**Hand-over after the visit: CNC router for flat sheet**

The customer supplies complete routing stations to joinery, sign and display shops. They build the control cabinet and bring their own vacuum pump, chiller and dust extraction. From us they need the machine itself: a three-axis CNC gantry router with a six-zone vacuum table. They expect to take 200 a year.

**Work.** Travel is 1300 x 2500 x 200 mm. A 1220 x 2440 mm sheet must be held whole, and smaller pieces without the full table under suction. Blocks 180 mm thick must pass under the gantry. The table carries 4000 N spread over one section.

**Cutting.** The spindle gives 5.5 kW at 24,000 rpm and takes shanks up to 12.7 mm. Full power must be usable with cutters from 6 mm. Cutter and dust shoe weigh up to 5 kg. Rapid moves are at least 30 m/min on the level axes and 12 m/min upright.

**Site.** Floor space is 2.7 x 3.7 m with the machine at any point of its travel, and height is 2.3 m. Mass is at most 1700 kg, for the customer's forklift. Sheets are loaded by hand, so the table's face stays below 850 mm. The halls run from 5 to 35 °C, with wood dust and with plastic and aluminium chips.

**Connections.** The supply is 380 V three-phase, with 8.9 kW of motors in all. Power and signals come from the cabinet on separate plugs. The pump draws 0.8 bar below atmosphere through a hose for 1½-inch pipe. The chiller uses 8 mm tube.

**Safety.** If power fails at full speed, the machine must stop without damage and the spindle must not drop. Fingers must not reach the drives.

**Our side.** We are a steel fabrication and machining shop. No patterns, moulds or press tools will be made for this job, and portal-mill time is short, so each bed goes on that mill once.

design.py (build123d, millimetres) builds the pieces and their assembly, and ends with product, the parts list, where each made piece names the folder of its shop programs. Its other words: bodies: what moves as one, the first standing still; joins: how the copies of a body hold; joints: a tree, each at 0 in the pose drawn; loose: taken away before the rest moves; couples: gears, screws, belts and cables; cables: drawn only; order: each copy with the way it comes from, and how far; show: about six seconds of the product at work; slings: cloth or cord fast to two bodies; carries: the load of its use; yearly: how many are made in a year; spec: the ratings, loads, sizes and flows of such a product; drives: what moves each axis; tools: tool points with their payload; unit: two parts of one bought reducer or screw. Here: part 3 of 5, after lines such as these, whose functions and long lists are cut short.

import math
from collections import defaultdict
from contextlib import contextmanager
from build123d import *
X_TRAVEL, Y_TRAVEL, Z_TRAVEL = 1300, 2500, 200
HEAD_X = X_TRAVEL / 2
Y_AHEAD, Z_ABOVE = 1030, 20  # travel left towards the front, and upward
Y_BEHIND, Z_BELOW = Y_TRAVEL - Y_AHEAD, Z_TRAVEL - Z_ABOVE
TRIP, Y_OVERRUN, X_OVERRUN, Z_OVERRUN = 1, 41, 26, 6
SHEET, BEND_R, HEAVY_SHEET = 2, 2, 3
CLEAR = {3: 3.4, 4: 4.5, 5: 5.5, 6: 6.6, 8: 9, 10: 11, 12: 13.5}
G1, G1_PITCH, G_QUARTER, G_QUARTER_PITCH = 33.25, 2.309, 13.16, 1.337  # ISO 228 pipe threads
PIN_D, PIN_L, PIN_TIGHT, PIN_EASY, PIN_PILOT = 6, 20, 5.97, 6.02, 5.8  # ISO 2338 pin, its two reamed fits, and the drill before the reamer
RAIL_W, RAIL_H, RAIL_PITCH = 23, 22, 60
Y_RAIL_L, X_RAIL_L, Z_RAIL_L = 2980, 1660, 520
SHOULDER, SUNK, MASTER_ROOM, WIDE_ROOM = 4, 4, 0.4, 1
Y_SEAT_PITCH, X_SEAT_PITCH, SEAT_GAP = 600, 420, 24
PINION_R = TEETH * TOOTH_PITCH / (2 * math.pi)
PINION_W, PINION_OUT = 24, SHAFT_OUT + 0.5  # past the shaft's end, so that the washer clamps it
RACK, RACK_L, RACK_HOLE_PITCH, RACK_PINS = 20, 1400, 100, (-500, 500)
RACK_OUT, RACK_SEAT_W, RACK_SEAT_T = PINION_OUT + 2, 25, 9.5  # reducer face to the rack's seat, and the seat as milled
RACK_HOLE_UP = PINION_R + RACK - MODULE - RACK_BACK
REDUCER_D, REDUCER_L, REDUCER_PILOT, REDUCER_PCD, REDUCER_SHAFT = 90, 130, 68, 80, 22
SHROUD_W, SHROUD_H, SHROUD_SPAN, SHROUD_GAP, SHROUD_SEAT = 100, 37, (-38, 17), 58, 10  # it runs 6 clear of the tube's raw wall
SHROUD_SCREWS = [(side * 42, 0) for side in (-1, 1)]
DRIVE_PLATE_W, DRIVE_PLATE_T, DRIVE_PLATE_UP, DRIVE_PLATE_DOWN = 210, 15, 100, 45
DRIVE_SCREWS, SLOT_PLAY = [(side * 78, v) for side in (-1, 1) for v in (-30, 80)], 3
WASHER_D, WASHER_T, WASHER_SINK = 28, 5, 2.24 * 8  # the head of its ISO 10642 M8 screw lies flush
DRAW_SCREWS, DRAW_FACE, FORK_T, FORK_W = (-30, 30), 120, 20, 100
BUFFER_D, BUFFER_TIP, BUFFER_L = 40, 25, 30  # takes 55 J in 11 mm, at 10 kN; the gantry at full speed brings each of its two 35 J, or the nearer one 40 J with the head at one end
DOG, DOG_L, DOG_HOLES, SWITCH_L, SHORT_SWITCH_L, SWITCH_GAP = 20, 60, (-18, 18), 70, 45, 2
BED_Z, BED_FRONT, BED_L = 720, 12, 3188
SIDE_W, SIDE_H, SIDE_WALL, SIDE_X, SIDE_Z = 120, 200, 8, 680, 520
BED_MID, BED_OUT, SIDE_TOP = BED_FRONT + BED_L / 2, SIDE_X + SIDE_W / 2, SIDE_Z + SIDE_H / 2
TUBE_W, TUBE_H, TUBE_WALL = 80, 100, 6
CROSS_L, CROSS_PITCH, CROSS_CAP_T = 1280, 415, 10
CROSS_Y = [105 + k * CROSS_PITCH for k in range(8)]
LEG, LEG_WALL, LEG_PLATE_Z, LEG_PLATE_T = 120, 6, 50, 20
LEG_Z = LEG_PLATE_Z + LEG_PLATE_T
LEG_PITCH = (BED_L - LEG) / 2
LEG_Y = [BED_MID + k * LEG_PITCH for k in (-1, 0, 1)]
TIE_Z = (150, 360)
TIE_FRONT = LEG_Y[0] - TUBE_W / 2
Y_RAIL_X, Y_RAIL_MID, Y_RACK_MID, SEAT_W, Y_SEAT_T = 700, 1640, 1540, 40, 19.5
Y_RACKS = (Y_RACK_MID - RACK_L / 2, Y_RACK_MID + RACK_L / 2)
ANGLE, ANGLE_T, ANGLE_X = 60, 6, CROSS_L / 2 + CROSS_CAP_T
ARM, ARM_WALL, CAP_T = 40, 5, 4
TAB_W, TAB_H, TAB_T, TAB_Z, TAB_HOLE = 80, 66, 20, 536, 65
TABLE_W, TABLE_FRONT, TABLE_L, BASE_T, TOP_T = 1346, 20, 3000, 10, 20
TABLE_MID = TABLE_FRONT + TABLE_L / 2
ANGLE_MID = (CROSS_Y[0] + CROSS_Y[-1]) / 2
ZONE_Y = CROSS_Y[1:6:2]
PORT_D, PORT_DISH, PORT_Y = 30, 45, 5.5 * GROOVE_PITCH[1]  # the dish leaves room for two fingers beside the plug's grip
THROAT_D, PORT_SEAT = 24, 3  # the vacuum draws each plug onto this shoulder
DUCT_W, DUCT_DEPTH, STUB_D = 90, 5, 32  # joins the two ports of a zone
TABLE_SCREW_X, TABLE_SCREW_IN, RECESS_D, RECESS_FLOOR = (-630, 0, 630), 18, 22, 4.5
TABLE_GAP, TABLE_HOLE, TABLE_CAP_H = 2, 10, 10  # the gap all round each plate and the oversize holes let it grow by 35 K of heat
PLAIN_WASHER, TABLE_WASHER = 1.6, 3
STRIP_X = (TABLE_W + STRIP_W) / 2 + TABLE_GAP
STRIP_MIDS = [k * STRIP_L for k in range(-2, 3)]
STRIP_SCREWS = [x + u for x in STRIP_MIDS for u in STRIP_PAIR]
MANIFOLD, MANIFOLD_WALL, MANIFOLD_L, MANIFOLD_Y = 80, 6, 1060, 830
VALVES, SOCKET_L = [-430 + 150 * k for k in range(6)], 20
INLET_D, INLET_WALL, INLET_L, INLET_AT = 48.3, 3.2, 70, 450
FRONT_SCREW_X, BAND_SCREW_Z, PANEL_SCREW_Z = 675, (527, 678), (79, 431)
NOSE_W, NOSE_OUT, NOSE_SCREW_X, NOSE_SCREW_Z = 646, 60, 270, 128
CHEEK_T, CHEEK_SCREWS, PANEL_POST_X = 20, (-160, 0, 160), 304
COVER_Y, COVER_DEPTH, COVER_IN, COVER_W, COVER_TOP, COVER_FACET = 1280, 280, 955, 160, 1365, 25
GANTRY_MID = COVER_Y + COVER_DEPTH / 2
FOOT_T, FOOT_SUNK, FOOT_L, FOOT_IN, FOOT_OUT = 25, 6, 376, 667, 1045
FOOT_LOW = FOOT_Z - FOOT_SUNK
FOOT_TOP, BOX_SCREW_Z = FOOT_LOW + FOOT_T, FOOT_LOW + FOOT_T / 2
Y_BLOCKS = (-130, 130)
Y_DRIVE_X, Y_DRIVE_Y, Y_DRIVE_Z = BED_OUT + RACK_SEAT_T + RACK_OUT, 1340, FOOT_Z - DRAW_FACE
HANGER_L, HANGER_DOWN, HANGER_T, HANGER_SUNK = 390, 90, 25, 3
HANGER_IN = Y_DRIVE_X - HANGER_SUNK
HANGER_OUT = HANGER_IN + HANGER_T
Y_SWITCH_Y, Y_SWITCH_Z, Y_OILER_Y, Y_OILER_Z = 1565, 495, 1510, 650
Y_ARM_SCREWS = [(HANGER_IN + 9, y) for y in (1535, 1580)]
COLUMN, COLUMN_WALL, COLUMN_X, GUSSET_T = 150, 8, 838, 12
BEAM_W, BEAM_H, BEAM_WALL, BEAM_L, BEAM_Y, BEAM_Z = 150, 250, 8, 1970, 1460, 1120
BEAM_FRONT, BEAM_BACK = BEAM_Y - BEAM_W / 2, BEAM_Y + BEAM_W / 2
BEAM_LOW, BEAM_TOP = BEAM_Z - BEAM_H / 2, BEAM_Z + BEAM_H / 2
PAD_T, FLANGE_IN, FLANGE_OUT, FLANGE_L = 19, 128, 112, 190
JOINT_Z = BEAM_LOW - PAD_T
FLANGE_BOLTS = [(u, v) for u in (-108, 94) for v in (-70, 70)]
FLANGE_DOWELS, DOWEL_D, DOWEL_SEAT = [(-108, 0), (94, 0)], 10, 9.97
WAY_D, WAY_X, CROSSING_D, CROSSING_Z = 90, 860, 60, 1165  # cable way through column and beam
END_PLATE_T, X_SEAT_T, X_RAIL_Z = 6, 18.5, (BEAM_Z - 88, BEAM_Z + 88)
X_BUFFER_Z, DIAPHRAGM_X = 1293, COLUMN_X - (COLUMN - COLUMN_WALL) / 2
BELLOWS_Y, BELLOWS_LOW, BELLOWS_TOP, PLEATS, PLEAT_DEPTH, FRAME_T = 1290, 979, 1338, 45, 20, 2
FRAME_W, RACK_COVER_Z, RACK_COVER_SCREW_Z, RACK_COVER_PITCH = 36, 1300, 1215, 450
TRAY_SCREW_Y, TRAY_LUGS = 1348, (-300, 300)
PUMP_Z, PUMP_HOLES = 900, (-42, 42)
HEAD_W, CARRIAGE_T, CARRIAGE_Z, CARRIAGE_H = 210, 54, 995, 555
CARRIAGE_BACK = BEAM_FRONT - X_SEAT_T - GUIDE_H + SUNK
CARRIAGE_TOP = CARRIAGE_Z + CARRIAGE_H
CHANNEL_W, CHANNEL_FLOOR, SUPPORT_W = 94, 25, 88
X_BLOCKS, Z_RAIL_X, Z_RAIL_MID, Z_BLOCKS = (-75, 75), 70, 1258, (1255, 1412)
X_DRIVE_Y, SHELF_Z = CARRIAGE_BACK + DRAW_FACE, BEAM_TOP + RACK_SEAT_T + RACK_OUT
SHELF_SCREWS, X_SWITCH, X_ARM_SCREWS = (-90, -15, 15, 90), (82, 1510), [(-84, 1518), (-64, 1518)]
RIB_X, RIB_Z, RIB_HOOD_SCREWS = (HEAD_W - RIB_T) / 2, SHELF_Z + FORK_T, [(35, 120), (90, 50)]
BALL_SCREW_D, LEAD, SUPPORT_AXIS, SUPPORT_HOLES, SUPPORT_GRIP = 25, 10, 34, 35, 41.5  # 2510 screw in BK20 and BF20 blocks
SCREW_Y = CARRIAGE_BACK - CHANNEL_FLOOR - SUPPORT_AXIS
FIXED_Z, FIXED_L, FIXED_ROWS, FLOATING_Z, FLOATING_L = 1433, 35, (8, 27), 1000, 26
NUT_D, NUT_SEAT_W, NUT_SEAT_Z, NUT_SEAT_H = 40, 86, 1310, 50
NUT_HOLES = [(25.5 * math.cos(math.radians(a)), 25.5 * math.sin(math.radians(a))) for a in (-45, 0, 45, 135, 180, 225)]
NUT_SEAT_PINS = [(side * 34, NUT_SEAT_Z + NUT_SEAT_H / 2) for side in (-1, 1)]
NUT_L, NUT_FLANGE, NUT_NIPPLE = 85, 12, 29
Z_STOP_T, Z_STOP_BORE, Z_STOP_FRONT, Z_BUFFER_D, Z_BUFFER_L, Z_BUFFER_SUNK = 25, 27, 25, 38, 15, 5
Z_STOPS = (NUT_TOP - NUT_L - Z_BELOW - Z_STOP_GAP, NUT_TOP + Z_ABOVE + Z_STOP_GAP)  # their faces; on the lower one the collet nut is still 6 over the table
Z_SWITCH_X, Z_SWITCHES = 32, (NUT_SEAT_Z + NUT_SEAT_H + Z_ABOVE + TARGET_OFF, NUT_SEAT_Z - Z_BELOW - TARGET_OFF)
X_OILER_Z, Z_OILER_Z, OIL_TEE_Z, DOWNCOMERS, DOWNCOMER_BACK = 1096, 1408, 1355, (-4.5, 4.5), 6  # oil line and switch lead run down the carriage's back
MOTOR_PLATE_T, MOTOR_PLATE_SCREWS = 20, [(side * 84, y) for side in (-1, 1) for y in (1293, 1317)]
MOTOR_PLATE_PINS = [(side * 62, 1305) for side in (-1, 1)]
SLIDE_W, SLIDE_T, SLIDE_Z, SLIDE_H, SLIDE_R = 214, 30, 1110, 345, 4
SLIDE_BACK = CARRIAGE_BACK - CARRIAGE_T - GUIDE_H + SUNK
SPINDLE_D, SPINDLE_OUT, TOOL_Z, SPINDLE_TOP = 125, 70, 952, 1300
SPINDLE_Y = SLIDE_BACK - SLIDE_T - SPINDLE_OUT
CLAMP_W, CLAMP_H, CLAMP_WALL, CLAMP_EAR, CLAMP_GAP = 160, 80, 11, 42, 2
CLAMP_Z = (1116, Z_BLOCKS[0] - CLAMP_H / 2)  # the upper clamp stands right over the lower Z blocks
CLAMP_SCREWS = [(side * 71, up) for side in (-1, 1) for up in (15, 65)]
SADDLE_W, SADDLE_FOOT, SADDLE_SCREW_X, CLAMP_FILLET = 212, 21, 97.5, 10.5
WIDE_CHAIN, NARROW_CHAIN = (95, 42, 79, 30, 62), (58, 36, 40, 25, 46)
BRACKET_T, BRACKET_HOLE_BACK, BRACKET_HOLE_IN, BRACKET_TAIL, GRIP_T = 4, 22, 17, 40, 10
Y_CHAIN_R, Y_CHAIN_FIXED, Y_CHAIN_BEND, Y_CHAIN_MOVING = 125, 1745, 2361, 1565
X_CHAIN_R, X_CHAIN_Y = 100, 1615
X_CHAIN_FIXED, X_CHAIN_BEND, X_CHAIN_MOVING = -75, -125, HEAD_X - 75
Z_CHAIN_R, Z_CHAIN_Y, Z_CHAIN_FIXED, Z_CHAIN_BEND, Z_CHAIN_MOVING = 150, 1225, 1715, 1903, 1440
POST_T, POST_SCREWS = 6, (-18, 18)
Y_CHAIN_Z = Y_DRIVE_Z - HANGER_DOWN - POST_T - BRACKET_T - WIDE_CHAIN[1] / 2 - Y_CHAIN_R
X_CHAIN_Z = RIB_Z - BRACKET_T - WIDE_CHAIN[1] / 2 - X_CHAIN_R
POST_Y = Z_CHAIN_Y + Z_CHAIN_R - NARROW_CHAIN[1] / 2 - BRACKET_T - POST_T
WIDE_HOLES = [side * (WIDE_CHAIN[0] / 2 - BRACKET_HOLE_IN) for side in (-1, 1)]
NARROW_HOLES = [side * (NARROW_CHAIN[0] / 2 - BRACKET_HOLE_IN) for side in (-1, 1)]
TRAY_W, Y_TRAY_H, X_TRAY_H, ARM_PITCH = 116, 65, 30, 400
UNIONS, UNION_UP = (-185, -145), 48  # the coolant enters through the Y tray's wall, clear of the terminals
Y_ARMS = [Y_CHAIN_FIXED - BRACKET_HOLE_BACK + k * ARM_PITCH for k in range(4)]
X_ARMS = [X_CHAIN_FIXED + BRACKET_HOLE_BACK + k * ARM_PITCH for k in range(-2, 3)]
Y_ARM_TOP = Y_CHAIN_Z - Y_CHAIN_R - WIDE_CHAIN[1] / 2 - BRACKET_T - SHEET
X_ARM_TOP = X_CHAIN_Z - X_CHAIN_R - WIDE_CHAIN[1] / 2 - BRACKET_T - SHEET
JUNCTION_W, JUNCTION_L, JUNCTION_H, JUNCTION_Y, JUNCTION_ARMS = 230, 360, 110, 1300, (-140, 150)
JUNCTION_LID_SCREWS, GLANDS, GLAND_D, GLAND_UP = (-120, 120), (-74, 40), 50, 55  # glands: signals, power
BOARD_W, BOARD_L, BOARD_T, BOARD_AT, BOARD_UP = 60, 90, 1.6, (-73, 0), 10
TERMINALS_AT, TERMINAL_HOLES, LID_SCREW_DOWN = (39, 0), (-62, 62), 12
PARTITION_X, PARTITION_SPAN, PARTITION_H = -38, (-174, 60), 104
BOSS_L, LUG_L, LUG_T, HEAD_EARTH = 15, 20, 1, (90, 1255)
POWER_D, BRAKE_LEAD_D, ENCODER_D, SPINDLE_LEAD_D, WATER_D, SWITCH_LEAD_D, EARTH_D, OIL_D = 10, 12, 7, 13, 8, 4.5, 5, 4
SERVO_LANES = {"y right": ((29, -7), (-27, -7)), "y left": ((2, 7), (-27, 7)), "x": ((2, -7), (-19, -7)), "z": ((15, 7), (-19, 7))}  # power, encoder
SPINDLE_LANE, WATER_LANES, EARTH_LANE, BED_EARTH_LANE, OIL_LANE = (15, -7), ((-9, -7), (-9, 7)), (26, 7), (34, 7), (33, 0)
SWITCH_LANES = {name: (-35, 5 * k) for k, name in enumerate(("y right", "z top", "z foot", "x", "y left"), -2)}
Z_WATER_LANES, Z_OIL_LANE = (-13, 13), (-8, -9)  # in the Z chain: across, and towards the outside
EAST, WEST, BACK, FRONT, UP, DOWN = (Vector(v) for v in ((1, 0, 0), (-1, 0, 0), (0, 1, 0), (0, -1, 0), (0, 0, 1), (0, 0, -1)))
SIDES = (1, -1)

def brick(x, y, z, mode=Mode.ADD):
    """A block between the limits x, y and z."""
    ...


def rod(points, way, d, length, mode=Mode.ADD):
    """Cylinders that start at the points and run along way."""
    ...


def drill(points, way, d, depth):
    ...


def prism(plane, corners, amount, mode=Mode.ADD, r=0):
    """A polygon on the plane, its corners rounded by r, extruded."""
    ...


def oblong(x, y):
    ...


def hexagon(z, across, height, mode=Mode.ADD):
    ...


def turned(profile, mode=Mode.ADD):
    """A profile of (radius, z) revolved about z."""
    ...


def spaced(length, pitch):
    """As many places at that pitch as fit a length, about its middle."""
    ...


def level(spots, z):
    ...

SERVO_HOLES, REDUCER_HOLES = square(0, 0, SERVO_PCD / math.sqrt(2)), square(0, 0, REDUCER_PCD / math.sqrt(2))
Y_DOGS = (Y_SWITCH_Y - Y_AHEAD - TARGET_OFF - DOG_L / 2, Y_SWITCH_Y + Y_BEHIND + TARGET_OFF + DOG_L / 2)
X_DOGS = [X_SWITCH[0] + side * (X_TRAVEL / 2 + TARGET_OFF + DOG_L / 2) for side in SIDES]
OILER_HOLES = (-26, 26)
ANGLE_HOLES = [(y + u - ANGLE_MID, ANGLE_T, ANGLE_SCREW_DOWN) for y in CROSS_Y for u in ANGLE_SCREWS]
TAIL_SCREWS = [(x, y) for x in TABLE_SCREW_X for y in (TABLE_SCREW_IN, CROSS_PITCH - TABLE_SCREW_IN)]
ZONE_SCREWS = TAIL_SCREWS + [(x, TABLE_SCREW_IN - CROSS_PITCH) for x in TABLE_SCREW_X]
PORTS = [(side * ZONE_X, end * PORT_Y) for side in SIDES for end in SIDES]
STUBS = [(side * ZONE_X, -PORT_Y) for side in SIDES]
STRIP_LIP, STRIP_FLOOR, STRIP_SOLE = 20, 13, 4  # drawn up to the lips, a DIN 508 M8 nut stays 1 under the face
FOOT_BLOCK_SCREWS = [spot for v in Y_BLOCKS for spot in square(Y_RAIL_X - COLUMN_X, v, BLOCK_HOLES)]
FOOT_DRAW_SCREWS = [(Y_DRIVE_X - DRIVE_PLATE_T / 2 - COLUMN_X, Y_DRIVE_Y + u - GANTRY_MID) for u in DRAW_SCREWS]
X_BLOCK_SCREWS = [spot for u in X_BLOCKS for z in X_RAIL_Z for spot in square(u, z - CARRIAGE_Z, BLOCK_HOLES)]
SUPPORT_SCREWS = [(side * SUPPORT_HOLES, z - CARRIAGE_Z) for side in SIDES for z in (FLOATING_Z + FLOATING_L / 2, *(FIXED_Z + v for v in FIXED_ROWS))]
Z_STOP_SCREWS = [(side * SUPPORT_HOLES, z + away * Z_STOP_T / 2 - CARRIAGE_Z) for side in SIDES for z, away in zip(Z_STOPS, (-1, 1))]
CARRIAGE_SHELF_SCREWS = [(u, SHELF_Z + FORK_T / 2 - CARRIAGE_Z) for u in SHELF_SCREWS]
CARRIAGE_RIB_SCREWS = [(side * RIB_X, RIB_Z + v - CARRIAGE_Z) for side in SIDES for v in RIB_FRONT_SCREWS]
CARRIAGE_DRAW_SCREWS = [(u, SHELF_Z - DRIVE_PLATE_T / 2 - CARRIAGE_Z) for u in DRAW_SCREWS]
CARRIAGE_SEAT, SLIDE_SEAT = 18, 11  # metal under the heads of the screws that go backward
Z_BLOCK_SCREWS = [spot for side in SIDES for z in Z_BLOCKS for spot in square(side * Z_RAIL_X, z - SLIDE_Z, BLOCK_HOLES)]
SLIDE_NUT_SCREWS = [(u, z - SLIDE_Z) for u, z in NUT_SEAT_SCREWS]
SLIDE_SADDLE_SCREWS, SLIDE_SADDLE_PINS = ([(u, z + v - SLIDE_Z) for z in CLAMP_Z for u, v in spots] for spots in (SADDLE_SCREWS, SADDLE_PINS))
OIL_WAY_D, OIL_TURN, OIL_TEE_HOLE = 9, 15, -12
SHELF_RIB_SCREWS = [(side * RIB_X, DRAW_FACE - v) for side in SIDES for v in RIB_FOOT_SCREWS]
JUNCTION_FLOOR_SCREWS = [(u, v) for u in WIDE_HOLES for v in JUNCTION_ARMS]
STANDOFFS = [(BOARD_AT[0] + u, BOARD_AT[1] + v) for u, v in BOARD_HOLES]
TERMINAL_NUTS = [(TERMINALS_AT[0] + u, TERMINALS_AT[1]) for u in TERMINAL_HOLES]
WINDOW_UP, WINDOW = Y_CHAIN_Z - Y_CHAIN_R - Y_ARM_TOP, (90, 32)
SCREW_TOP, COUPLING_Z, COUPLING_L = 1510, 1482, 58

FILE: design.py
def make_chain_bracket(size):
    """Its origin is the middle of the chain's end, the chain lies towards +x, its foot towards -z."""
    half, low = size[0] / 2, -size[1] / 2
    with BuildPart() as bracket:
        brick((-BRACKET_TAIL, 25), (-half - BRACKET_T, half + BRACKET_T), (low - BRACKET_T, -low - 4))
        brick((-BRACKET_TAIL, 25), (-half, half), (low, -low), Mode.SUBTRACT)
        with Locations(*[(-BRACKET_HOLE_BACK, side * (half - BRACKET_HOLE_IN), low) for side in SIDES]):
            CounterSinkHole(CLEAR[5] / 2, 5.6, counter_sink_angle=90)
    return bracket.part


def lead_size(name, power):
    return (BRAKE_LEAD_D if name == "z" else POWER_D) if power else ENCODER_D


def leads_of(axes):
    """Diameter and lane of the electric leads of these axes, the spindle and the earth."""
    servos = [(lead_size(name, power), lane) for name, pair in SERVO_LANES.items() if name[0] in axes for power, lane in zip((True, False), pair)]
    return servos + [(SWITCH_LEAD_D, lane) for name, lane in SWITCH_LANES.items() if name[0] in axes] + [(SPINDLE_LEAD_D, SPINDLE_LANE), (EARTH_D, EARTH_LANE)]


CHAIN_LINES = {
    "Y": leads_of("yxz") + [(WATER_D, lane) for lane in WATER_LANES],
    "X": leads_of("xz") + [(WATER_D, lane) for lane in WATER_LANES] + [(OIL_D, OIL_LANE)],
    "Z": [(SPINDLE_LEAD_D, (0, 0)), (OIL_D, Z_OIL_LANE)] + [(WATER_D, (u, 0)) for u in Z_WATER_LANES],
}


def make_strain_relief(size, lines):
    """A rubber block in the tail of a chain's bracket, which grips each line; the slits by which they go in are not drawn"""
    with BuildPart() as block:
        Box(size[0], size[1], GRIP_T)
        for d, lane in lines:
            drill([(*lane, -GRIP_T / 2)], UP, d - 0.5, GRIP_T)
    return block.part


def make_switch(length):
    """M12 x 1 barrel, sensing face at z = 0."""
    with BuildPart() as switch:
        turned([(0, 0), (5.5, 0), (6, 0.5), (6, length - 4), (4, length - 4), (4, length), (0, length)])
    return switch.part


VALVE_BALL, VALVE_L = 40, 115


def make_valve():
    """G1 nipple towards -z, hose tail towards +z, stem towards +y."""
    with BuildPart() as valve:
        turned([(0, -12), (G1 / 2, -12), (G1 / 2, 0), (20, 0), (20, 14), (26, 20), (26, 60), (20, 66), (20, 78), (14, 78), (14, VALVE_L), (0, VALVE_L)])
        hexagon(0, 41, 12)
        rod([(0, 0, VALVE_BALL)], BACK, 22, 42)
        drill([(0, 0, -12)], UP, 23, VALVE_L + 12)
        drill([(0, 0, VALVE_BALL)], BACK, 10.1, 42)
        with Locations(Pos(0, 0, VALVE_BALL)):
            Sphere(20.05, mode=Mode.SUBTRACT)
    return valve.part


def make_valve_ball():
    """Ball, stem and lever, drawn open."""
    with BuildPart() as ball:
        Sphere(20)
        rod([(0, 0, 0)], BACK, 10, 46)
        prism(Plane.XZ.offset(-52), oblong((-10, 10), (-90, 14)), 8, r=6)
        drill([(0, 0, -20)], UP, 23, 40)
    return ball.part


def make_gauge():
    with BuildPart() as gauge:
        rod([(0, 0, -10)], UP, G_QUARTER, 32)
        hexagon(0, 17, 10)
        rod([(14, 0, 48)], WEST, 63, 28)
        drill([(-14, 0, 48)], EAST, 57, 2)
    return gauge.part


STUB_L, CUFF_L = 45, 32


def make_hose_stub():
    with BuildPart() as stub:
        turned([(11.5, 4), (STUB_D / 2 - 0.1, 4), (STUB_D / 2 - 0.1, 0), (28, 0), (28, -5), (14, -5), (14, -STUB_L), (11.5, -STUB_L)])
    return stub.part


def make_hose_clip():
    """A worm-drive clip, with the end of the hose that it squeezes on a tail"""
    with BuildPart() as clip:
        turned([(14, 0), (16, 0), (16, 10), (16.8, 10), (16.8, 19), (16, 19), (16, CUFF_L), (14, CUFF_L)])
        rod([(-8, 19, 14.5)], EAST, 8, 20)
    return clip.part


def make_port_plug():
    """A cup whose sealing rib is squeezed 0.2, with a beaded grip on top."""
    r = PORT_D / 2
    with BuildPart() as plug:
        turned([(0, 8), (r - 2.5, 8), (r - 2.5, 0), (r - 0.5, 0), (r + 0.2, 3), (r + 0.2, 6), (r - 0.2, 8), (r - 0.2, 11), (0, 11)])
        brick((-13, 13), (-1, 1), (11, 14.5))
        rod([(-13, 0, 14.5)], EAST, 4, 26)
    return plug.part


def make_table_cap():
    r = RECESS_D / 2
    with BuildPart() as cap:
        turned([(0, 7), (r - 2, 7), (r - 2, 0), (r - 0.5, 0), (r + 0.4, 2), (r + 0.4, 5), (r, 6), (r, TABLE_CAP_H), (0, TABLE_CAP_H)])
    return cap.part


def make_ring_terminal():
    """For M6; its lead comes from +x."""
    with BuildPart() as lug:
        rod([(0, 0, 0)], UP, 12, LUG_T)
        brick((0, 10), (-2.5, 2.5), (0, LUG_T))
        rod([(8, 0, 3.6)], EAST, 7, LUG_L - 8)
        Hole(6.4 / 2)
    return lug.part


def make_lid_seal():
    """Drawn at its free thickness; the box's rim presses it to 2."""
    with BuildPart() as seal:
        brick((SHEET - JUNCTION_W / 2, JUNCTION_W / 2 - SHEET), (-5, 5), (-3, 0))
    return seal.part


def make_gland(thread, across, bore, length):
    """A fitting for a wall: its shoulder at z = 0, its thread towards -z."""
    with BuildPart() as gland:
        rod([(0, 0, -14)], UP, thread, 14)
        hexagon(0, across, 8)
        rod([(0, 0, 8)], UP, across - 2, length - 8)
        Hole(bore / 2)
    return gland.part


def make_cable_entry():
    """A rubber plate that seals and grips each lead."""
    with BuildPart() as plate:
        with BuildSketch(Plane.XY.offset(-6), Plane.XY.offset(SHEET)):
            RectangleRounded(WINDOW[0] + 4, WINDOW[1] + 4, 7)
        extrude(amount=6)
        with BuildSketch():
            RectangleRounded(*WINDOW, 5)
        extrude(amount=SHEET)
        for d, lane in leads_of("yxz") + [(EARTH_D, BED_EARTH_LANE)]:
            drill([(*lane, -6)], UP, d - 0.5, SHEET + 12)
    return plate.part


def make_terminal_strip():
    """Eighteen two-tier terminals on a top-hat rail, for the power leads alone."""
    with BuildPart() as strip:
        brick((-70, 70), (-17.5, 17.5), (0, 2))
        brick((-54, 54), (-20, 20), (2, 36))
        with Locations((0, 0, 26)), GridLocations(6, 0, 18, 1):
            Box(5.4, 46, 40)
        drill([(u, 0, 0) for u in TERMINAL_HOLES], UP, CLEAR[5], 2)
    return strip.part


def make_cabinet_plug():
    with BuildPart() as plug:
        prism(Plane.XY, oblong((-100, -25), (-60, 60)), 56, r=8)
        rod([(0, 0, 28)], WEST, 54, 25)
    return plug.part


def make_oil_pump():
    """Its back lies on y = 0."""
    with BuildPart() as pump:
        brick((-52, 52), (0, 4), (-12, 12))
        brick((-32, 32), (4, 68), (-10, 18))
        rod([(0, 42, -10)], DOWN, 50, 55)  # reservoir
        rod([(0, 48, 18)], UP, 8, 16)
        rod([(0, 48, 34)], UP, 26, 10)  # plunger knob
        drill([(u, 0, 0) for u in PUMP_HOLES], BACK, CLEAR[6], 4)
    return pump.part


OILER_T, OILER_END, OILER_PORT, OILER_OUTLETS = 12, 33, 14, (-15, -5, 5, 15)


def make_oiler():
    """A distributor with four metering outlets on each long side."""
    with BuildPart() as block:
        brick((-OILER_END, OILER_END), (-9, 9), (0, OILER_T))
        rod([(u, -OILER_PORT, OILER_T / 2) for u in OILER_OUTLETS], BACK, 8, 2 * OILER_PORT)
        drill([(u, 0, 0) for u in OILER_HOLES], UP, CLEAR[5], OILER_T)
    return block.part


def make_oil_tee():
    """Its run lies along y, its branch points to +x."""
    with BuildPart() as tee:
        brick((OIL_TEE_HOLE - 7, 9), (-9, 9), (0, OILER_T))
        rod([(0, -OILER_PORT, OILER_T / 2)], BACK, 8, 2 * OILER_PORT)
        rod([(0, 0, OILER_T / 2)], EAST, 8, OILER_PORT)
        drill([(OIL_TEE_HOLE, 0, 0)], UP, CLEAR[5], OILER_T)
    return tee.part


# ---------------------------------------------------------------- where each copy sits, in the order of assembly
PLACES, BODIES, JOINS, ORDER, NAMED = defaultdict(list), defaultdict(list), [], [], {}
BENCH = [ORDER]


def frame(origin, x=EAST, z=UP):
    return Plane(origin, x_dir=x, z_dir=z).location


def heading(place, way):
    return (place * Pos(way)).position - place.position


def copies(body, piece, *places):
    """Notes the places of further copies of a piece, and gives their names."""
    names = [f"{piece}-{len(PLACES[piece]) + k + 1}" for k in range(len(places))]
    PLACES[piece] += places
    BODIES[body] += names
    return names


def step(names, way=UP, travel=200, **how):
    move = {"from": [round(v, 6) for v in way], "travel": travel} if BENCH[-1] else {}
    BENCH[-1].append({"put": names, **(how or move)})
    return names


def put(body, piece, places, way=UP, travel=200):
    return step(copies(body, piece, *places), way, travel)


def join(how, these, those):
    JOINS.extend([a, b, how] for a in these for b in those)


def weld(body, piece, places, way, to, travel=200):
    names = put(body, piece, places, way, travel)
    join("weld", names, to)
    return names


def screw_in(body, piece, place, points, way=DOWN, beyond=10):
    """Screws whose heads bear at the points of a place, driven along way."""
    seats = [place * Plane(p, z_dir=-way).location for p in points]
    return put(body, piece, seats, heading(place, -way), int(piece.rpartition("x")[2]) + beyond)


@contextmanager
def aside(name, way=UP, travel=300, **how):
    """What is put within is built on the bench first, and then fitted as one."""
    BENCH.append([])
    yield
    steps = BENCH.pop()
    BENCH[-1].append({"group": name, "steps": steps})
    step([f"@{name}"], way, travel, **how)


HAND = {1: "right", -1: "left"}
MANIFOLD_AT = Pos(-SIDE_X, MANIFOLD_Y, TIE_Z[0] + (TUBE_H + MANIFOLD) / 2)
JUNCTION_AT = Pos(WAY_X, JUNCTION_Y, Y_ARM_TOP)
CARRIAGE_AT = frame((HEAD_X, CARRIAGE_BACK, CARRIAGE_Z), EAST, FRONT)
SLIDE_AT = frame((HEAD_X, SLIDE_BACK, SLIDE_Z), EAST, FRONT)
SPINDLE_AT = Pos(HEAD_X, SPINDLE_Y, TOOL_Z)
DRIVE_AT = {
    **{f"y {HAND[s]}": frame((s * Y_DRIVE_X, Y_DRIVE_Y, Y_DRIVE_Z), BACK * s, EAST * s) for s in SIDES},
    "x": frame((HEAD_X, X_DRIVE_Y, SHELF_Z), WEST, UP),
}
SERVO_AT = {
    **{f"y {HAND[s]}": frame((s * (Y_DRIVE_X + REDUCER_L), Y_DRIVE_Y, Y_DRIVE_Z), DOWN * s, EAST * s) for s in SIDES},
    "x": Pos(HEAD_X, X_DRIVE_Y, SHELF_Z + REDUCER_L),
    "z": Pos(HEAD_X, SCREW_Y, CARRIAGE_TOP + MOTOR_PLATE_T),
}
BED_EARTH_AT, BEAM_EARTH_AT = frame((BED_OUT, LEG_Y[1], 270), FRONT, EAST), frame((700, BEAM_BACK, 1160), EAST, BACK)
Y_TRAY_AT = frame((WAY_X, Y_ARMS[0], Y_ARM_TOP), BACK)
STOP_DEPTH = BUFFER_L + TAB_T


def weld_rack_seats(body, place, tube):
    """The three pads under one rack; the two at its ends take its pins."""
    weld(body, "Rack middle seat", [place], heading(place, UP), tube)
    return weld(body, "Rack end seat", [place * Pos(x, 0, 0) for x in RACK_PINS], heading(place, UP), tube)

def weld_bed():
    """MIG welded in a jig, stress-relieved, milled and drilled at all its seats in one set-up, and painted."""
    beams, legs, long_ties, cross_ties = {}, {}, {}, []
    for s in SIDES:
        out = EAST * s
        beams[s] = put("bed", "Side beam", [Pos(s * SIDE_X, BED_MID, SIDE_Z)], out)
        legs[s] = weld("bed", "Leg", [frame((s * SIDE_X, y, LEG_Z), out) for y in LEG_Y], DOWN, beams[s])
        for leg, y in zip(legs[s], LEG_Y):
            weld("bed", "Leg plate", [Pos(s * SIDE_X, y, LEG_PLATE_Z)], DOWN, [leg], 40)
        long_ties[s] = [weld("bed", "Long tie", [frame((s * SIDE_X, LEG_Y[k] + LEG_PITCH / 2, TIE_Z[0]), BACK)], out, legs[s][k:k + 2]) for k in (0, 1)]
        if s > 0:
            cross_ties = [weld("bed", "Cross tie", [Pos(0, y, z) for z in TIE_Z], WEST, [leg]) for leg, y in zip(legs[s], LEG_Y)]
    for ties, leg in zip(cross_ties, legs[-1]):
        join("weld", ties, [leg])
    for y in CROSS_Y:
        with aside(f"cross member at {y}"):
            at = Pos(0, y, BED_Z - TUBE_H / 2)
            member = weld("bed", "Cross member", [at], UP, beams[1] + beams[-1])
            for s in SIDES:
                weld("bed", "Cross cap", [at * frame(EAST * s * CROSS_L / 2, BACK * s, EAST * s)], EAST * s, member, 40)
    for s in SIDES:
        out, reach = EAST * s, HANGER_L / 2 + Y_OVERRUN + STOP_DEPTH
        weld("bed", "Y rail seat", [frame((s * Y_RAIL_X, Y_RAIL_MID + v, SIDE_TOP), BACK * s) for v in spaced(Y_RAIL_L, Y_SEAT_PITCH)], UP, beams[s])
        for y in Y_RACKS:
            NAMED[f"rack seats {s} {y}"] = weld_rack_seats("bed", frame((s * BED_OUT, y, Y_DRIVE_Z + RACK_HOLE_UP), BACK * s, out), beams[s])
        weld("bed", "Front plate", [frame((s * FRONT_SCREW_X, BED_FRONT, LEG_Z), EAST, FRONT)], FRONT, beams[s] + legs[s][:1])
        weld("bed", "Rear cap", [frame((s * SIDE_X, BED_FRONT + BED_L, SIDE_Z), WEST, BACK)], BACK, beams[s])
        ends = ((GANTRY_MID - Y_AHEAD - reach, BACK), (GANTRY_MID + Y_BEHIND + reach, FRONT))
        weld("bed", "Stop tab", [frame((s * BED_OUT, y, TAB_Z), out, way) for y, way in ends], out, beams[s])
    for tie_of, spots in zip(long_ties[1], ([JUNCTION_Y + v for v in JUNCTION_ARMS], Y_ARMS)):
        weld("bed", "Y tray arm", [Pos(SIDE_X + TUBE_W / 2, y, Y_ARM_TOP - ARM / 2) for y in spots], EAST, tie_of)
    weld("bed", "Cover post", [frame((s * NOSE_SCREW_X, TIE_FRONT, NOSE_SCREW_Z), EAST, FRONT) for s in SIDES], FRONT, cross_ties[0][:1])
    for front_tie, z in zip(cross_ties[0], TIE_Z):
        weld("bed", "Panel post", [frame((s * PANEL_POST_X, TIE_FRONT, z), EAST, FRONT) for s in SIDES], FRONT, [front_tie])
    weld("bed", "Earth boss", [BED_EARTH_AT], EAST, legs[1][1:2])
    with aside("manifold", WEST):
        manifold = weld("bed", "Manifold", [MANIFOLD_AT], UP, long_ties[-1][0])
        for way in (FRONT, BACK):
            weld("bed", "Manifold cap", [MANIFOLD_AT * frame(way * MANIFOLD_L / 2, EAST, way)], way, manifold)
        weld("bed", "Inlet pipe", [MANIFOLD_AT * frame((-MANIFOLD / 2, INLET_AT, 0), BACK, WEST)], WEST, manifold)
        weld("bed", "Valve socket", [MANIFOLD_AT * frame((MANIFOLD / 2, v, 0), BACK, EAST) for v in VALVES], EAST, manifold)


def fit_rail(body, moving, axis, length, place, blocks):
    """A rail comes with its two blocks, whose oil nipples face each other."""
    spots = [(x, 0, RAIL_H - 9) for x in spaced(length, RAIL_PITCH)]
    put(body, f"{axis} rail", [place], heading(place, UP), 40)
    screw_in(body, "Cap screw M6x25", place, spots)
    for x, turn in zip(sorted(blocks), (0, 180)):
        put(moving, "Guide block", [place * Pos(x, 0, 0) * Rot(0, 0, turn)], heading(place, EAST), length / 2 - x + 60)


def fit_pins(body, place, points, seat, sunk=PIN_L / 2):
    """Pins pressed into the seat at points of its face, which looks along the place's z."""
    join("press", put(body, "Pin", [place * Pos(p) * Pos(0, 0, -sunk) for p in points], heading(place, UP), 40), seat)


def fit_rack(body, place, pads):
    """Its back lies against the shoulder. A toothed gauge sets the pitch across a joint, and the pins keep it."""
    rack = put(body, "Rack", [place], heading(place, UP), 60)
    screw_in(body, "Cap screw M6x20", place, [(x, RACK_HOLE_UP - PINION_R, RACK - 7) for x in spaced(RACK_L, RACK_HOLE_PITCH)])
    for x, pad in zip(RACK_PINS, pads):
        fit_pins(body, place, [(x, RACK_HOLE_UP - PINION_R, 0)], [pad], RACK_SEAT_T - 1)
    return rack


def fit_dog(body, place):
    put(body, "Switch dog", [place], heading(place, UP), 60)
    screw_in(body, "Cap screw M5x20", place, [(x, 0, DOG - 8) for x in DOG_HOLES])


def fit_switch(body, name, place, wall):
    """The lock nut bears wall behind the sensing face."""
    piece, length = ("Short proximity switch", SHORT_SWITCH_L) if name[0] == "z" else ("Proximity switch", SWITCH_L)
    put(body, piece, [place], heading(place, UP), 60)
    put(body, "Switch nut", [place * Pos(0, 0, wall)], heading(place, UP), 40)
    NAMED[f"{name} switch"] = tuple((place * Pos(0, 0, length)).position)


def fit_oiler(body, place):
    put(body, "Oil distributor", [place], heading(place, UP), 40)
    screw_in(body, "Cap screw M5x25", place, [(u, 0, OILER_T) for u in OILER_HOLES])


def fit_bracket(body, axis, place, moving=False):
    size, holes = (NARROW_CHAIN, NARROW_HOLES) if axis == "Z" else (WIDE_CHAIN, WIDE_HOLES)
    across = 1 if moving != (axis == "Z") else -1
    relief = place * frame((GRIP_T / 2 - BRACKET_TAIL, 0, 0), BACK * across, EAST * across)
    step(copies(body, f"{axis} chain end", place) + copies(body, f"{axis} strain relief", relief), heading(place, UP), 50)
    screw_in(body, "Countersunk screw M5x12", place, [(-BRACKET_HOLE_BACK, u, -size[1] / 2) for u in holes])


def fit_glands(piece, seats, way):
    put("bed", piece, seats, way, 30)
    put("bed", f"{piece} nut", [place * Pos(0, 0, -SHEET - 6) for place in seats], -way, 20)


def fit_earth(body, place, leads=1):
    for k in range(leads):
        put(body, "Ring terminal", [place * Pos(0, 0, k * LUG_T) * Rot(0, 0, 180 * k)], heading(place, UP), 20)
    screw_in(body, "Button screw M6x12", place, [(0, 0, leads * LUG_T)])


def fit_clip(tail, tip):
    """tip is the tail's end, with z along the hose."""
    join("clamp", put("bed", "Hose clip", [tip * Pos(0, 0, -CUFF_L)], heading(tip, UP), 60), [tail])


def fit_out_bed():
    feet = [Pos(s * SIDE_X, y, 0) for s in SIDES for y in LEG_Y]
    for k, foot in enumerate(feet):
        with aside(f"foot {k + 1}", DOWN, 80):
            put("bed", "Levelling foot", [foot])
            put("bed", "Foot nut", [foot * Pos(0, 0, LEG_PLATE_Z - 10)])
    for tab in PLACES["Stop tab"]:
        put("bed", "Buffer", [tab * Pos(TAB_HOLE, 0, TAB_T)], heading(tab, UP), 40)
    for s in SIDES:
        rail = frame((s * Y_RAIL_X, Y_RAIL_MID, SIDE_TOP + Y_SEAT_T), BACK)
        fit_rail("bed", "gantry", "Y", Y_RAIL_L, rail, [GANTRY_MID + v - Y_RAIL_MID for v in Y_BLOCKS])
        racks = {y: frame((s * (BED_OUT + RACK_SEAT_T), y, Y_DRIVE_Z + PINION_R), BACK * s, EAST * s) for y in Y_RACKS}
        NAMED[f"y {HAND[s]} rack"] = [fit_rack("bed", place, NAMED[f"rack seats {s} {y}"]) for y, place in racks.items()][0]
        angle = frame((s * ANGLE_X, ANGLE_MID, BED_Z), BACK * s, DOWN)
        put("bed", "Edge angle", [angle], UP, 80)
        screw_in("bed", "Button screw M8x16", angle, ANGLE_HOLES, FRONT)
        for y in Y_DOGS:
            fit_dog("bed", frame((s * BED_OUT, y, Y_SWITCH_Z), BACK, EAST * s))
    for k, socket in enumerate(PLACES["Valve socket"]):
        valve = socket * Pos(0, 0, SOCKET_L)
        unit = step(copies("bed", "Zone valve", valve) + copies(f"valve {k + 1}", "Valve ball", valve * Pos(0, 0, VALVE_BALL)), EAST, 80)
        fit_clip(unit[0], valve * Pos(0, 0, VALVE_L))
    put("bed", "Vacuum gauge", [MANIFOLD_AT * Pos(0, INLET_AT, MANIFOLD / 2)], UP, 30)
    fit_earth("bed", BED_EARTH_AT * Pos(0, 0, BOSS_L))
    put("bed", "Y chain tray", [Y_TRAY_AT])
    fit_glands("Water union", [Y_TRAY_AT * frame((x, -TRAY_W / 2, UNION_UP), EAST, FRONT) for x in UNIONS], EAST)
    screw_in("bed", "Button screw M5x10", Y_TRAY_AT, [(y - Y_ARMS[0], u, SHEET) for y in Y_ARMS[1:] for u in WIDE_HOLES])
    fit_bracket("bed", "Y", frame((WAY_X, Y_CHAIN_FIXED, Y_CHAIN_Z - Y_CHAIN_R), BACK))


def fit_terminal_box():
    at = lambda spots, z: [JUNCTION_AT * Pos(u, v, z) for u, v in spots]
    with aside("terminal box", EAST):
        box = put("bed", "Terminal box", [JUNCTION_AT])
        weld("bed", "Box partition", [JUNCTION_AT * frame((PARTITION_X, 0, SHEET), BACK, EAST)], UP, box)
        join("press", put("bed", "Standoff", at(STANDOFFS, 0), DOWN, 20), box)
        join("press", put("bed", "Clinch nut", at(TERMINAL_NUTS, SHEET)), box)
        put("bed", "Terminal strip", at([TERMINALS_AT], SHEET + 2))
        screw_in("bed", "Button screw M5x10", JUNCTION_AT, level(TERMINAL_NUTS, SHEET + 4))
        put("bed", "Switch board", at([BOARD_AT], BOARD_UP))
        screw_in("bed", "Cap screw M3x6", JUNCTION_AT, level(STANDOFFS, BOARD_UP + BOARD_T))
        for s in SIDES:
            seats = [JUNCTION_AT * frame((s * (JUNCTION_W / 2 - SHEET), v, JUNCTION_H - LID_SCREW_DOWN), UP, WEST * s) for v in JUNCTION_LID_SCREWS]
            join("press", put("bed", "Clinch nut", seats, WEST * s, 20), box)
        fit_glands("Conduit gland", [JUNCTION_AT * frame((u, -JUNCTION_L / 2, GLAND_UP), UP, FRONT) for u in GLANDS], FRONT)
        put("bed", "Cable entry", [JUNCTION_AT * frame((0, JUNCTION_L / 2, WINDOW_UP), EAST, FRONT)], BACK, 20)
    screw_in("bed", "Button screw M5x10", JUNCTION_AT, level(JUNCTION_FLOOR_SCREWS, SHEET))


def close_terminal_box():
    rim = JUNCTION_AT * Pos(0, 0, JUNCTION_H)
    with aside("terminal box lid", UP, 60):
        lid = put("bed", "Terminal box lid", [rim])
        join("glue", put("bed", "Lid seal", [rim * Pos(0, s * (JUNCTION_L / 2 - 5), BEND_R) for s in SIDES], DOWN, 40), lid)
    for s in SIDES:
        screw_in("bed", "Button screw M5x10", rim, [(s * (JUNCTION_W / 2 + SHEET), v, -LID_SCREW_DOWN) for v in JUNCTION_LID_SCREWS], WEST * s, 150)


def fit_table():
    for kind, y in zip(("Front", "Zone", "Zone", "Tail"), ZONE_Y + CROSS_Y[6:7]):
        at = Pos(0, y, BED_Z)
        screws, stubs, ports = (TAIL_SCREWS, [], []) if kind == "Tail" else (ZONE_SCREWS, STUBS, PORTS)
        with aside(f"table at {y}"):
            base = put("bed", f"{kind} base plate", [at])
            top = put("bed", f"{kind} top plate", [at * Pos(0, 0, BASE_T)])
            join("glue", top, base)  # solvent cement, which seals the ducts
            for u, v in stubs:
                stub = put("bed", "Hose stub", [at * Pos(u, v, 0)], DOWN, 20)
                join("glue", stub, base)
                fit_clip(stub[0], at * frame((u, v, -STUB_L), EAST, DOWN))
        put("bed", "Wide washer", [at * Pos(u, v, RECESS_FLOOR) for u, v in screws], UP, 40)
        screw_in("bed", "Button screw M6x16", at, level(screws, RECESS_FLOOR + TABLE_WASHER), beyond=30)
        join("press", put("bed", "Table cap", [at * Pos(u, v, BASE_T + TOP_T - TABLE_CAP_H) for u, v in screws], UP, 20), top)
        for u, v in ports:
            put(f"plug {len(PLACES['Port plug']) + 1}", "Port plug", [at * Pos(u, v, BASE_T + PORT_SEAT)], UP, 30)
    for s in SIDES:
        edge = frame((s * STRIP_X, TABLE_MID, BED_Z), FRONT * s)
        put("bed", "Edge guard", [edge], UP, 100)
        for x in STRIP_MIDS:
            put("bed", "T slot strip", [edge * Pos(x, 0, HEAVY_SHEET)], UP, 100)
        screw_in("bed", "Cap screw M5x16", edge, [(x, 0, HEAVY_SHEET + STRIP_SOLE) for x in STRIP_SCREWS], beyond=30)


def fit_drive(body, name, fork_t, screw):
    """Reducer, pinion and servo are built on their plate, which then slides into the fork."""
    at, servo = DRIVE_AT[name], SERVO_AT[name]
    outward, pinion, rotor = heading(at, UP), f"{name} pinion", f"{name} rotor"
    with aside(f"{name} drive", heading(at, FRONT), 200):
        put(body, "Drive plate", [at * Rot(0, 180, 0)])
        gears = copies(rotor, "Reducer input", at) + copies(pinion, "Reducer output", at)
        step(copies(body, "Reducer", at) + gears, outward, 80)
        screw_in(body, "Cap screw M6x20", at, level(REDUCER_HOLES, 6 - DRIVE_PLATE_T), UP)
        wheel = put(pinion, "Pinion", [at * Pos(0, 0, -PINION_OUT)], -outward, 40)
        put(pinion, "Pinion washer", [at * Pos(0, 0, -PINION_OUT) * Rot(180, 0, 0)], -outward, 20)
        screw_in(pinion, "Countersunk screw M8x20", at, [(0, 0, -PINION_OUT - WASHER_T)], UP)
        guard = at * Rot(0, 180, 0) * Pos(0, 0, DRIVE_PLATE_T)
        put(body, "Pinion guard", [guard], -outward, 60)
        screw_in(body, "Cap screw M5x20", guard, level(SHROUD_SCREWS, SHROUD_SEAT))
        motor = step(copies(body, "Servo", servo) + copies(rotor, "Servo rotor", servo), outward, 80)
        join("clamp", gears[:1], motor[1:])
        screw_in(body, "Cap screw M8x25", servo, level(SERVO_HOLES, 12))
    put(body, "Washer M8", [at * Pos(u, v, fork_t) for u, v in DRIVE_SCREWS], outward, 20)
    screw_in(body, screw, at, level(DRIVE_SCREWS, fork_t + PLAIN_WASHER))
    NAMED.update({f"{name} motor": motor, f"{name} gears": gears, f"{name} pinion": wheel})


def fit_leg(s):
    out, column_at = EAST * s, Pos(s * COLUMN_X, BEAM_Y, FOOT_TOP)
    foot_at, name = Pos(s * COLUMN_X, GANTRY_MID, FOOT_LOW), f"y {HAND[s]}"
    with aside(f"{HAND[s]} leg", path=[[0, 0, FOOT_SUNK + 1], [s * 200, 0, 0]]):
        foot = put("gantry", "Foot plate" if s > 0 else "Left foot plate", [foot_at])
        column = weld("gantry", "Column", [column_at], UP, foot)
        weld("gantry", "Gusset", [column_at * frame(FRONT * COLUMN / 2, FRONT, WEST)], FRONT, foot + column)
        weld("gantry", "Side gusset", [column_at * frame((s * COLUMN / 2, v, 0), out, FRONT * s) for v in (-50, 50)], out, foot + column)
        NAMED[f"flange {s}"] = weld("gantry", "Column flange", [frame((s * COLUMN_X, BEAM_Y, JOINT_Z - PAD_T), out)], UP, column)
        weld("gantry", "Hanger" if s > 0 else "Left hanger", [DRIVE_AT[name]], DOWN, foot)
        weld("gantry", "Inner cover", [frame((s * COVER_IN, GANTRY_MID, FOOT_TOP), out)], out, foot)
        join("press", put("gantry", "Foot sleeve", [Pos(s * WAY_X, BEAM_Y, FOOT_LOW)], DOWN, 40), foot)
        fit_oiler("gantry", frame((s * HANGER_IN, Y_OILER_Y, Y_OILER_Z), BACK, -out))
        face = BED_OUT + DOG + SWITCH_GAP
        fit_switch("gantry", name, frame((s * face, Y_SWITCH_Y, Y_SWITCH_Z), UP, out), HANGER_OUT - face)
        if s > 0:
            arm = Pos(WAY_X, Y_CHAIN_MOVING, Y_DRIVE_Z - HANGER_DOWN - POST_T)
            put("gantry", "Y chain arm", [arm], DOWN)
            screw_in("gantry", "Cap screw M5x16", arm, [(x - WAY_X, y - Y_CHAIN_MOVING, 0) for x, y in Y_ARM_SCREWS], UP)
            fit_bracket("gantry", "Y", frame((WAY_X, Y_CHAIN_MOVING, Y_CHAIN_Z + Y_CHAIN_R), BACK, DOWN), moving=True)
            pump = Pos(COLUMN_X, BEAM_Y + COLUMN / 2, PUMP_Z)
            put("gantry", "Oil pump", [pump], BACK)
            screw_in("gantry", "Button screw M6x12", pump, [(u, 4, 0) for u in PUMP_HOLES], FRONT)
    screw_in("gantry", "Cap screw M6x25", foot_at, [(s * u, v, FOOT_T) for u, v in FOOT_BLOCK_SCREWS], beyond=65)
    fit_drive("gantry", name, HANGER_T - HANGER_SUNK, "Cap screw M8x40")
    screw_in("gantry", "Cap screw M6x55", foot_at, [(s * u, v, FOOT_T) for u, v in FOOT_DRAW_SCREWS])


def fit_beam():
    across = lambda x: frame((x, BEAM_Y, BEAM_Z), BACK, EAST)
    pads = {s: frame((s * COLUMN_X, BEAM_Y, BEAM_LOW), EAST * s, DOWN) for s in SIDES}
    with aside("beam"):
        beam = put("gantry", "Beam", [Pos(0, BEAM_Y, BEAM_Z)])
        for s in SIDES:
            weld("gantry", "Diaphragm", [across(s * DIAPHRAGM_X)], EAST * s, beam, 260)
            weld("gantry", "Beam end plate", [across(s * (BEAM_L + END_PLATE_T) / 2)], EAST * s, beam)
        soles = weld("gantry", "Beam pad", pads.values(), DOWN, beam)
        weld("gantry", "Tray lug", [Pos(x, TRAY_SCREW_Y, JOINT_Z) for x in TRAY_LUGS], DOWN, beam)
        weld("gantry", "X rail seat", [frame((x, BEAM_FRONT, z), WEST, FRONT) for z in X_RAIL_Z for x in spaced(X_RAIL_L, X_SEAT_PITCH)], FRONT, beam)
        under_rack = weld_rack_seats("gantry", frame((0, X_DRIVE_Y - RACK_HOLE_UP, BEAM_TOP), WEST), beam)
        weld("gantry", "X stop", [frame((s * ((X_TRAVEL + HEAD_W) / 2 + X_OVERRUN + STOP_DEPTH), BEAM_Y, BEAM_TOP), UP, WEST * s) for s in SIDES], UP, beam)
        weld("gantry", "X tray arm", [frame((x, BEAM_BACK, X_ARM_TOP - ARM / 2), BACK) for x in X_ARMS], BACK, beam)
        weld("gantry", "Earth boss", [BEAM_EARTH_AT], BACK, beam)
        for s, sole in zip(SIDES, soles):
            crossing = frame((s * DIAPHRAGM_X - END_PLATE_T / 2, BEAM_Y, CROSSING_Z), BACK, EAST)
            step(copies("gantry", "Diaphragm grommet", crossing), path=[[s * (WAY_X - DIAPHRAGM_X), 0, 0], [0, 0, -BEAM_H]])
            join("press", put("gantry", "Cable sleeve", [Pos(s * WAY_X, BEAM_Y, JOINT_Z - PAD_T)], DOWN, 40), [sole])
        put("gantry", "Beam grommet", [frame((WAY_X, BEAM_BACK, X_CHAIN_Z - X_CHAIN_R), EAST, FRONT)], BACK, 20)
        for z in X_RAIL_Z:
            fit_rail("gantry", "carriage", "X", X_RAIL_L, frame((0, BEAM_FRONT - X_SEAT_T, z), EAST, FRONT), [HEAD_X + u for u in X_BLOCKS])
        NAMED["x rack"] = fit_rack("gantry", frame((0, X_DRIVE_Y - PINION_R, BEAM_TOP + RACK_SEAT_T), WEST), under_rack)
        for stop in PLACES["X stop"]:
            put("gantry", "Buffer", [stop * Pos(X_BUFFER_Z - BEAM_TOP, 0, TAB_T)], heading(stop, UP), 40)
        for x in X_DOGS:
            fit_dog("gantry", Pos(x, X_SWITCH[1], BEAM_TOP))
        tray = Pos(0, X_CHAIN_Y, X_ARM_TOP)
        put("gantry", "X chain tray", [tray])
        screw_in("gantry", "Button screw M5x10", tray, [(x, u, SHEET) for x in X_ARMS[:2] + X_ARMS[3:] for u in WIDE_HOLES])
        fit_bracket("gantry", "X", frame((X_CHAIN_FIXED, X_CHAIN_Y, X_CHAIN_Z - X_CHAIN_R), WEST))
        fit_earth("gantry", BEAM_EARTH_AT * Pos(0, 0, BOSS_L), leads=2)
        tray = Pos(0, TRAY_SCREW_Y, JOINT_Z - HEAVY_SHEET)
        put("gantry", "Bellows tray", [tray], DOWN)
        screw_in("gantry", "Button screw M6x12", tray, [(x, 0, 0) for x in (-COLUMN_X, *TRAY_LUGS, COLUMN_X)], UP)
    for s, pad in pads.items():
        join("press", put("gantry", "Dowel", [pad * Pos(u, v, PAD_T - 15) for u, v in FLANGE_DOWELS], DOWN, 45), NAMED[f"flange {s}"])
        screw_in("gantry", "Cap screw M12x35", pad, level(FLANGE_BOLTS, 2 * PAD_T))


def fit_carriage():
    shelf, on_axis = DRIVE_AT["x"], lambda z: Pos(HEAD_X, SCREW_Y, z)
    with aside("carriage", FRONT, 250):
        carriage = put("carriage", "Carriage", [CARRIAGE_AT])
        fit_pins("carriage", Pos(HEAD_X, 0, CARRIAGE_TOP), level(MOTOR_PLATE_PINS, 0), carriage)
        put("carriage", "Shelf", [shelf], BACK)
        put("carriage", "Shelf rib", [frame((HEAD_X + s * RIB_X, CARRIAGE_BACK, RIB_Z), BACK, EAST) for s in SIDES])
        screw_in("carriage", "Cap screw M6x30", CARRIAGE_AT, level(CARRIAGE_SHELF_SCREWS + CARRIAGE_RIB_SCREWS, CARRIAGE_SEAT))
        screw_in("carriage", "Cap screw M6x25", shelf, level(SHELF_RIB_SCREWS, 7), UP)
        fit_oiler("carriage", frame((HEAD_X, CARRIAGE_BACK, X_OILER_Z), EAST, BACK))
        tee = frame((HEAD_X + DOWNCOMERS[0], CARRIAGE_BACK, OIL_TEE_Z), EAST, BACK)
        put("carriage", "Oil tee", [tee], BACK, 40)
        screw_in("carriage", "Cap screw M5x25", tee, [(OIL_TEE_HOLE, 0, OILER_T)])
        wall = CHANNEL_FLOOR + 6 - SWITCH_GAP
        for name, z in zip(("z top", "z foot"), Z_SWITCHES):
            fit_switch("carriage", name, frame((HEAD_X + Z_SWITCH_X, CARRIAGE_BACK - wall, z), EAST, BACK), wall)
    screw_in("carriage", "Cap screw M6x25", CARRIAGE_AT, level(X_BLOCK_SCREWS, SUNK + CARRIAGE_SEAT))
    fit_drive("carriage", "x", FORK_T, "Cap screw M8x35")
    screw_in("carriage", "Cap screw M6x55", CARRIAGE_AT, level(CARRIAGE_DRAW_SCREWS, CARRIAGE_SEAT))
    face = BEAM_TOP + DOG + SWITCH_GAP
    fit_switch("carriage", "x", Pos(HEAD_X + X_SWITCH[0], X_SWITCH[1], face), RIB_Z - face)
    put("gantry", "Rack cover", [Pos(0, BEAM_BACK, RACK_COVER_Z)], BACK)
    screw_in("gantry", "Button screw M5x10", Pos(0, BEAM_BACK + HEAVY_SHEET, RACK_COVER_SCREW_Z), [(x, 0, 0) for x in spaced(BEAM_L, RACK_COVER_PITCH)], FRONT)
    with aside("x chain arm", BACK, 100):
        put("carriage", "X chain arm", [Pos(X_CHAIN_MOVING, X_CHAIN_Y, RIB_Z)])
        fit_bracket("carriage", "X", frame((X_CHAIN_MOVING, X_CHAIN_Y, X_CHAIN_Z + X_CHAIN_R), WEST, DOWN), moving=True)
    screw_in("carriage", "Cap screw M6x20", Pos(HEAD_X, 0, 0), level(X_ARM_SCREWS, RIB_Z + POST_T))
    for s in SIDES:
        rail = frame((HEAD_X + s * Z_RAIL_X, CARRIAGE_BACK - CARRIAGE_T, Z_RAIL_MID), UP, FRONT)
        fit_rail("carriage", "slide", "Z", Z_RAIL_L, rail, [z - Z_RAIL_MID for z in Z_BLOCKS])
    with aside("ball screw", FRONT):
        nut = on_axis(NUT_SEAT_Z + NUT_SEAT_H)
        screw = step(copies("z screw", "Ball screw", on_axis(FLOATING_Z)) + copies("slide", "Ball nut", nut))[:1]
        NAMED["nut seat"] = put("slide", "Nut seat", [on_axis(NUT_SEAT_Z)], DOWN, 400)
        screw_in("slide", "Cap screw M6x25", nut, level(NUT_HOLES, NUT_FLANGE))
        fit_pins("slide", SLIDE_AT, [(u, z - SLIDE_Z, 0) for u, z in NUT_SEAT_PINS], NAMED["nut seat"])
        for z, up in zip(Z_STOPS, SIDES):
            face = frame((HEAD_X, SCREW_Y, z), EAST * up, UP * up)
            with aside(f"z stop at {z}", DOWN * up, 150):
                stop = put("carriage", "Z stop", [face])
                join("press", put("carriage", "Z buffer", [face * Pos(0, 0, -Z_BUFFER_SUNK)], UP * up, 20), stop)
        step(copies("carriage", "Fixed support", on_axis(FIXED_Z)) + copies("z screw", "Fixed bearing", on_axis(FIXED_Z)))
        put("z screw", "Bearing nut", [on_axis(FIXED_Z + FIXED_L)])
        floating = step(copies("carriage", "Floating support", on_axis(FLOATING_Z)) + copies("z screw", "Floating bearing", on_axis(FLOATING_Z)), DOWN)
        join("press", floating[1:], screw)
    screw_in("carriage", "Cap screw M8x55", CARRIAGE_AT, level(SUPPORT_SCREWS + Z_STOP_SCREWS, CHANNEL_FLOOR + SUPPORT_GRIP))
    coupling = put("z screw", "Coupling", [on_axis(COUPLING_Z)])
    put("carriage", "Z motor plate", [on_axis(CARRIAGE_TOP)])
    screw_in("carriage", "Cap screw M8x25", Pos(HEAD_X, 0, CARRIAGE_TOP), level(MOTOR_PLATE_SCREWS, MOTOR_PLATE_T - 9))
    with aside("z chain post"):
        upright = frame((HEAD_X, POST_Y, CARRIAGE_TOP), WEST, BACK)
        put("carriage", "Z chain post", [upright])
        fit_bracket("carriage", "Z", frame((HEAD_X, Z_CHAIN_Y + Z_CHAIN_R, Z_CHAIN_FIXED), UP, BACK))
    screw_in("carriage", "Button screw M6x16", upright, [(u, MOTOR_PLATE_T / 2, POST_T) for u in POST_SCREWS])
    NAMED["z motor"] = step(copies("carriage", "Brake servo", SERVO_AT["z"]) + copies("z screw", "Brake servo rotor", SERVO_AT["z"]))
    join("clamp", coupling, screw + NAMED["z motor"][1:])
    screw_in("carriage", "Cap screw M8x25", SERVO_AT["z"], level(SERVO_HOLES, 12))
    fit_earth("carriage", frame((HEAD_X + HEAD_EARTH[0], HEAD_EARTH[1], CARRIAGE_TOP + MOTOR_PLATE_T), BACK))

def fit_slide():
    clamps, arm = [Pos(HEAD_X, SPINDLE_Y, z) for z in CLAMP_Z], Pos(HEAD_X, SLIDE_BACK - SLIDE_T / 2, SLIDE_Z + SLIDE_H)
    with aside("slide", FRONT):
        fit_pins("slide", SLIDE_AT, level(SLIDE_SADDLE_PINS, SLIDE_T), put("slide", "Slide", [SLIDE_AT]))
        fit_oiler("slide", SLIDE_AT * frame((0, Z_OILER_Z - SLIDE_Z, SLIDE_T), BACK))
    screw_in("slide", "Cap screw M6x25", SLIDE_AT, level(Z_BLOCK_SCREWS, SUNK + CARRIAGE_SEAT))
    screw_in("slide", "Cap screw M8x25", SLIDE_AT, level(SLIDE_NUT_SCREWS, SLIDE_SEAT))
    saddles = put("slide", "Clamp saddle", clamps, FRONT)
    screw_in("slide", "Cap screw M8x35", SLIDE_AT, level(SLIDE_SADDLE_SCREWS, SLIDE_T + SADDLE_FOOT))
    housing = [copies("slide", piece, SPINDLE_AT)[0] for piece in ("Spindle body", "Spindle ring", "Spindle nose")]
    step(housing + copies("spindle", "Spindle shaft", SPINDLE_AT), FRONT)
    put("spindle", "Collet nut", [SPINDLE_AT], DOWN, 40)
    join("clamp", put("slide", "Clamp cap", clamps, FRONT) + saddles, housing[:1])
    for clamp in clamps:
        screw_in("slide", "Cap screw M6x55", clamp, [(u, -CLAMP_EAR, v) for u, v in CLAMP_SCREWS], BACK)
    put("slide", "Z chain arm", [arm], FRONT)
    screw_in("slide", "Button screw M6x16", arm, [(u, 0, POST_T) for u in POST_SCREWS])
    fit_bracket("slide", "Z", frame((HEAD_X, Z_CHAIN_Y - Z_CHAIN_R, Z_CHAIN_MOVING), UP, FRONT), moving=True)


BELLOWS_SPAN = {"Left": (FRAME_T - BEAM_L / 2, HEAD_X - HEAD_W / 2 - FRAME_T), "Right": (HEAD_X + HEAD_W / 2 + FRAME_T, BEAM_L / 2 - FRAME_T)}
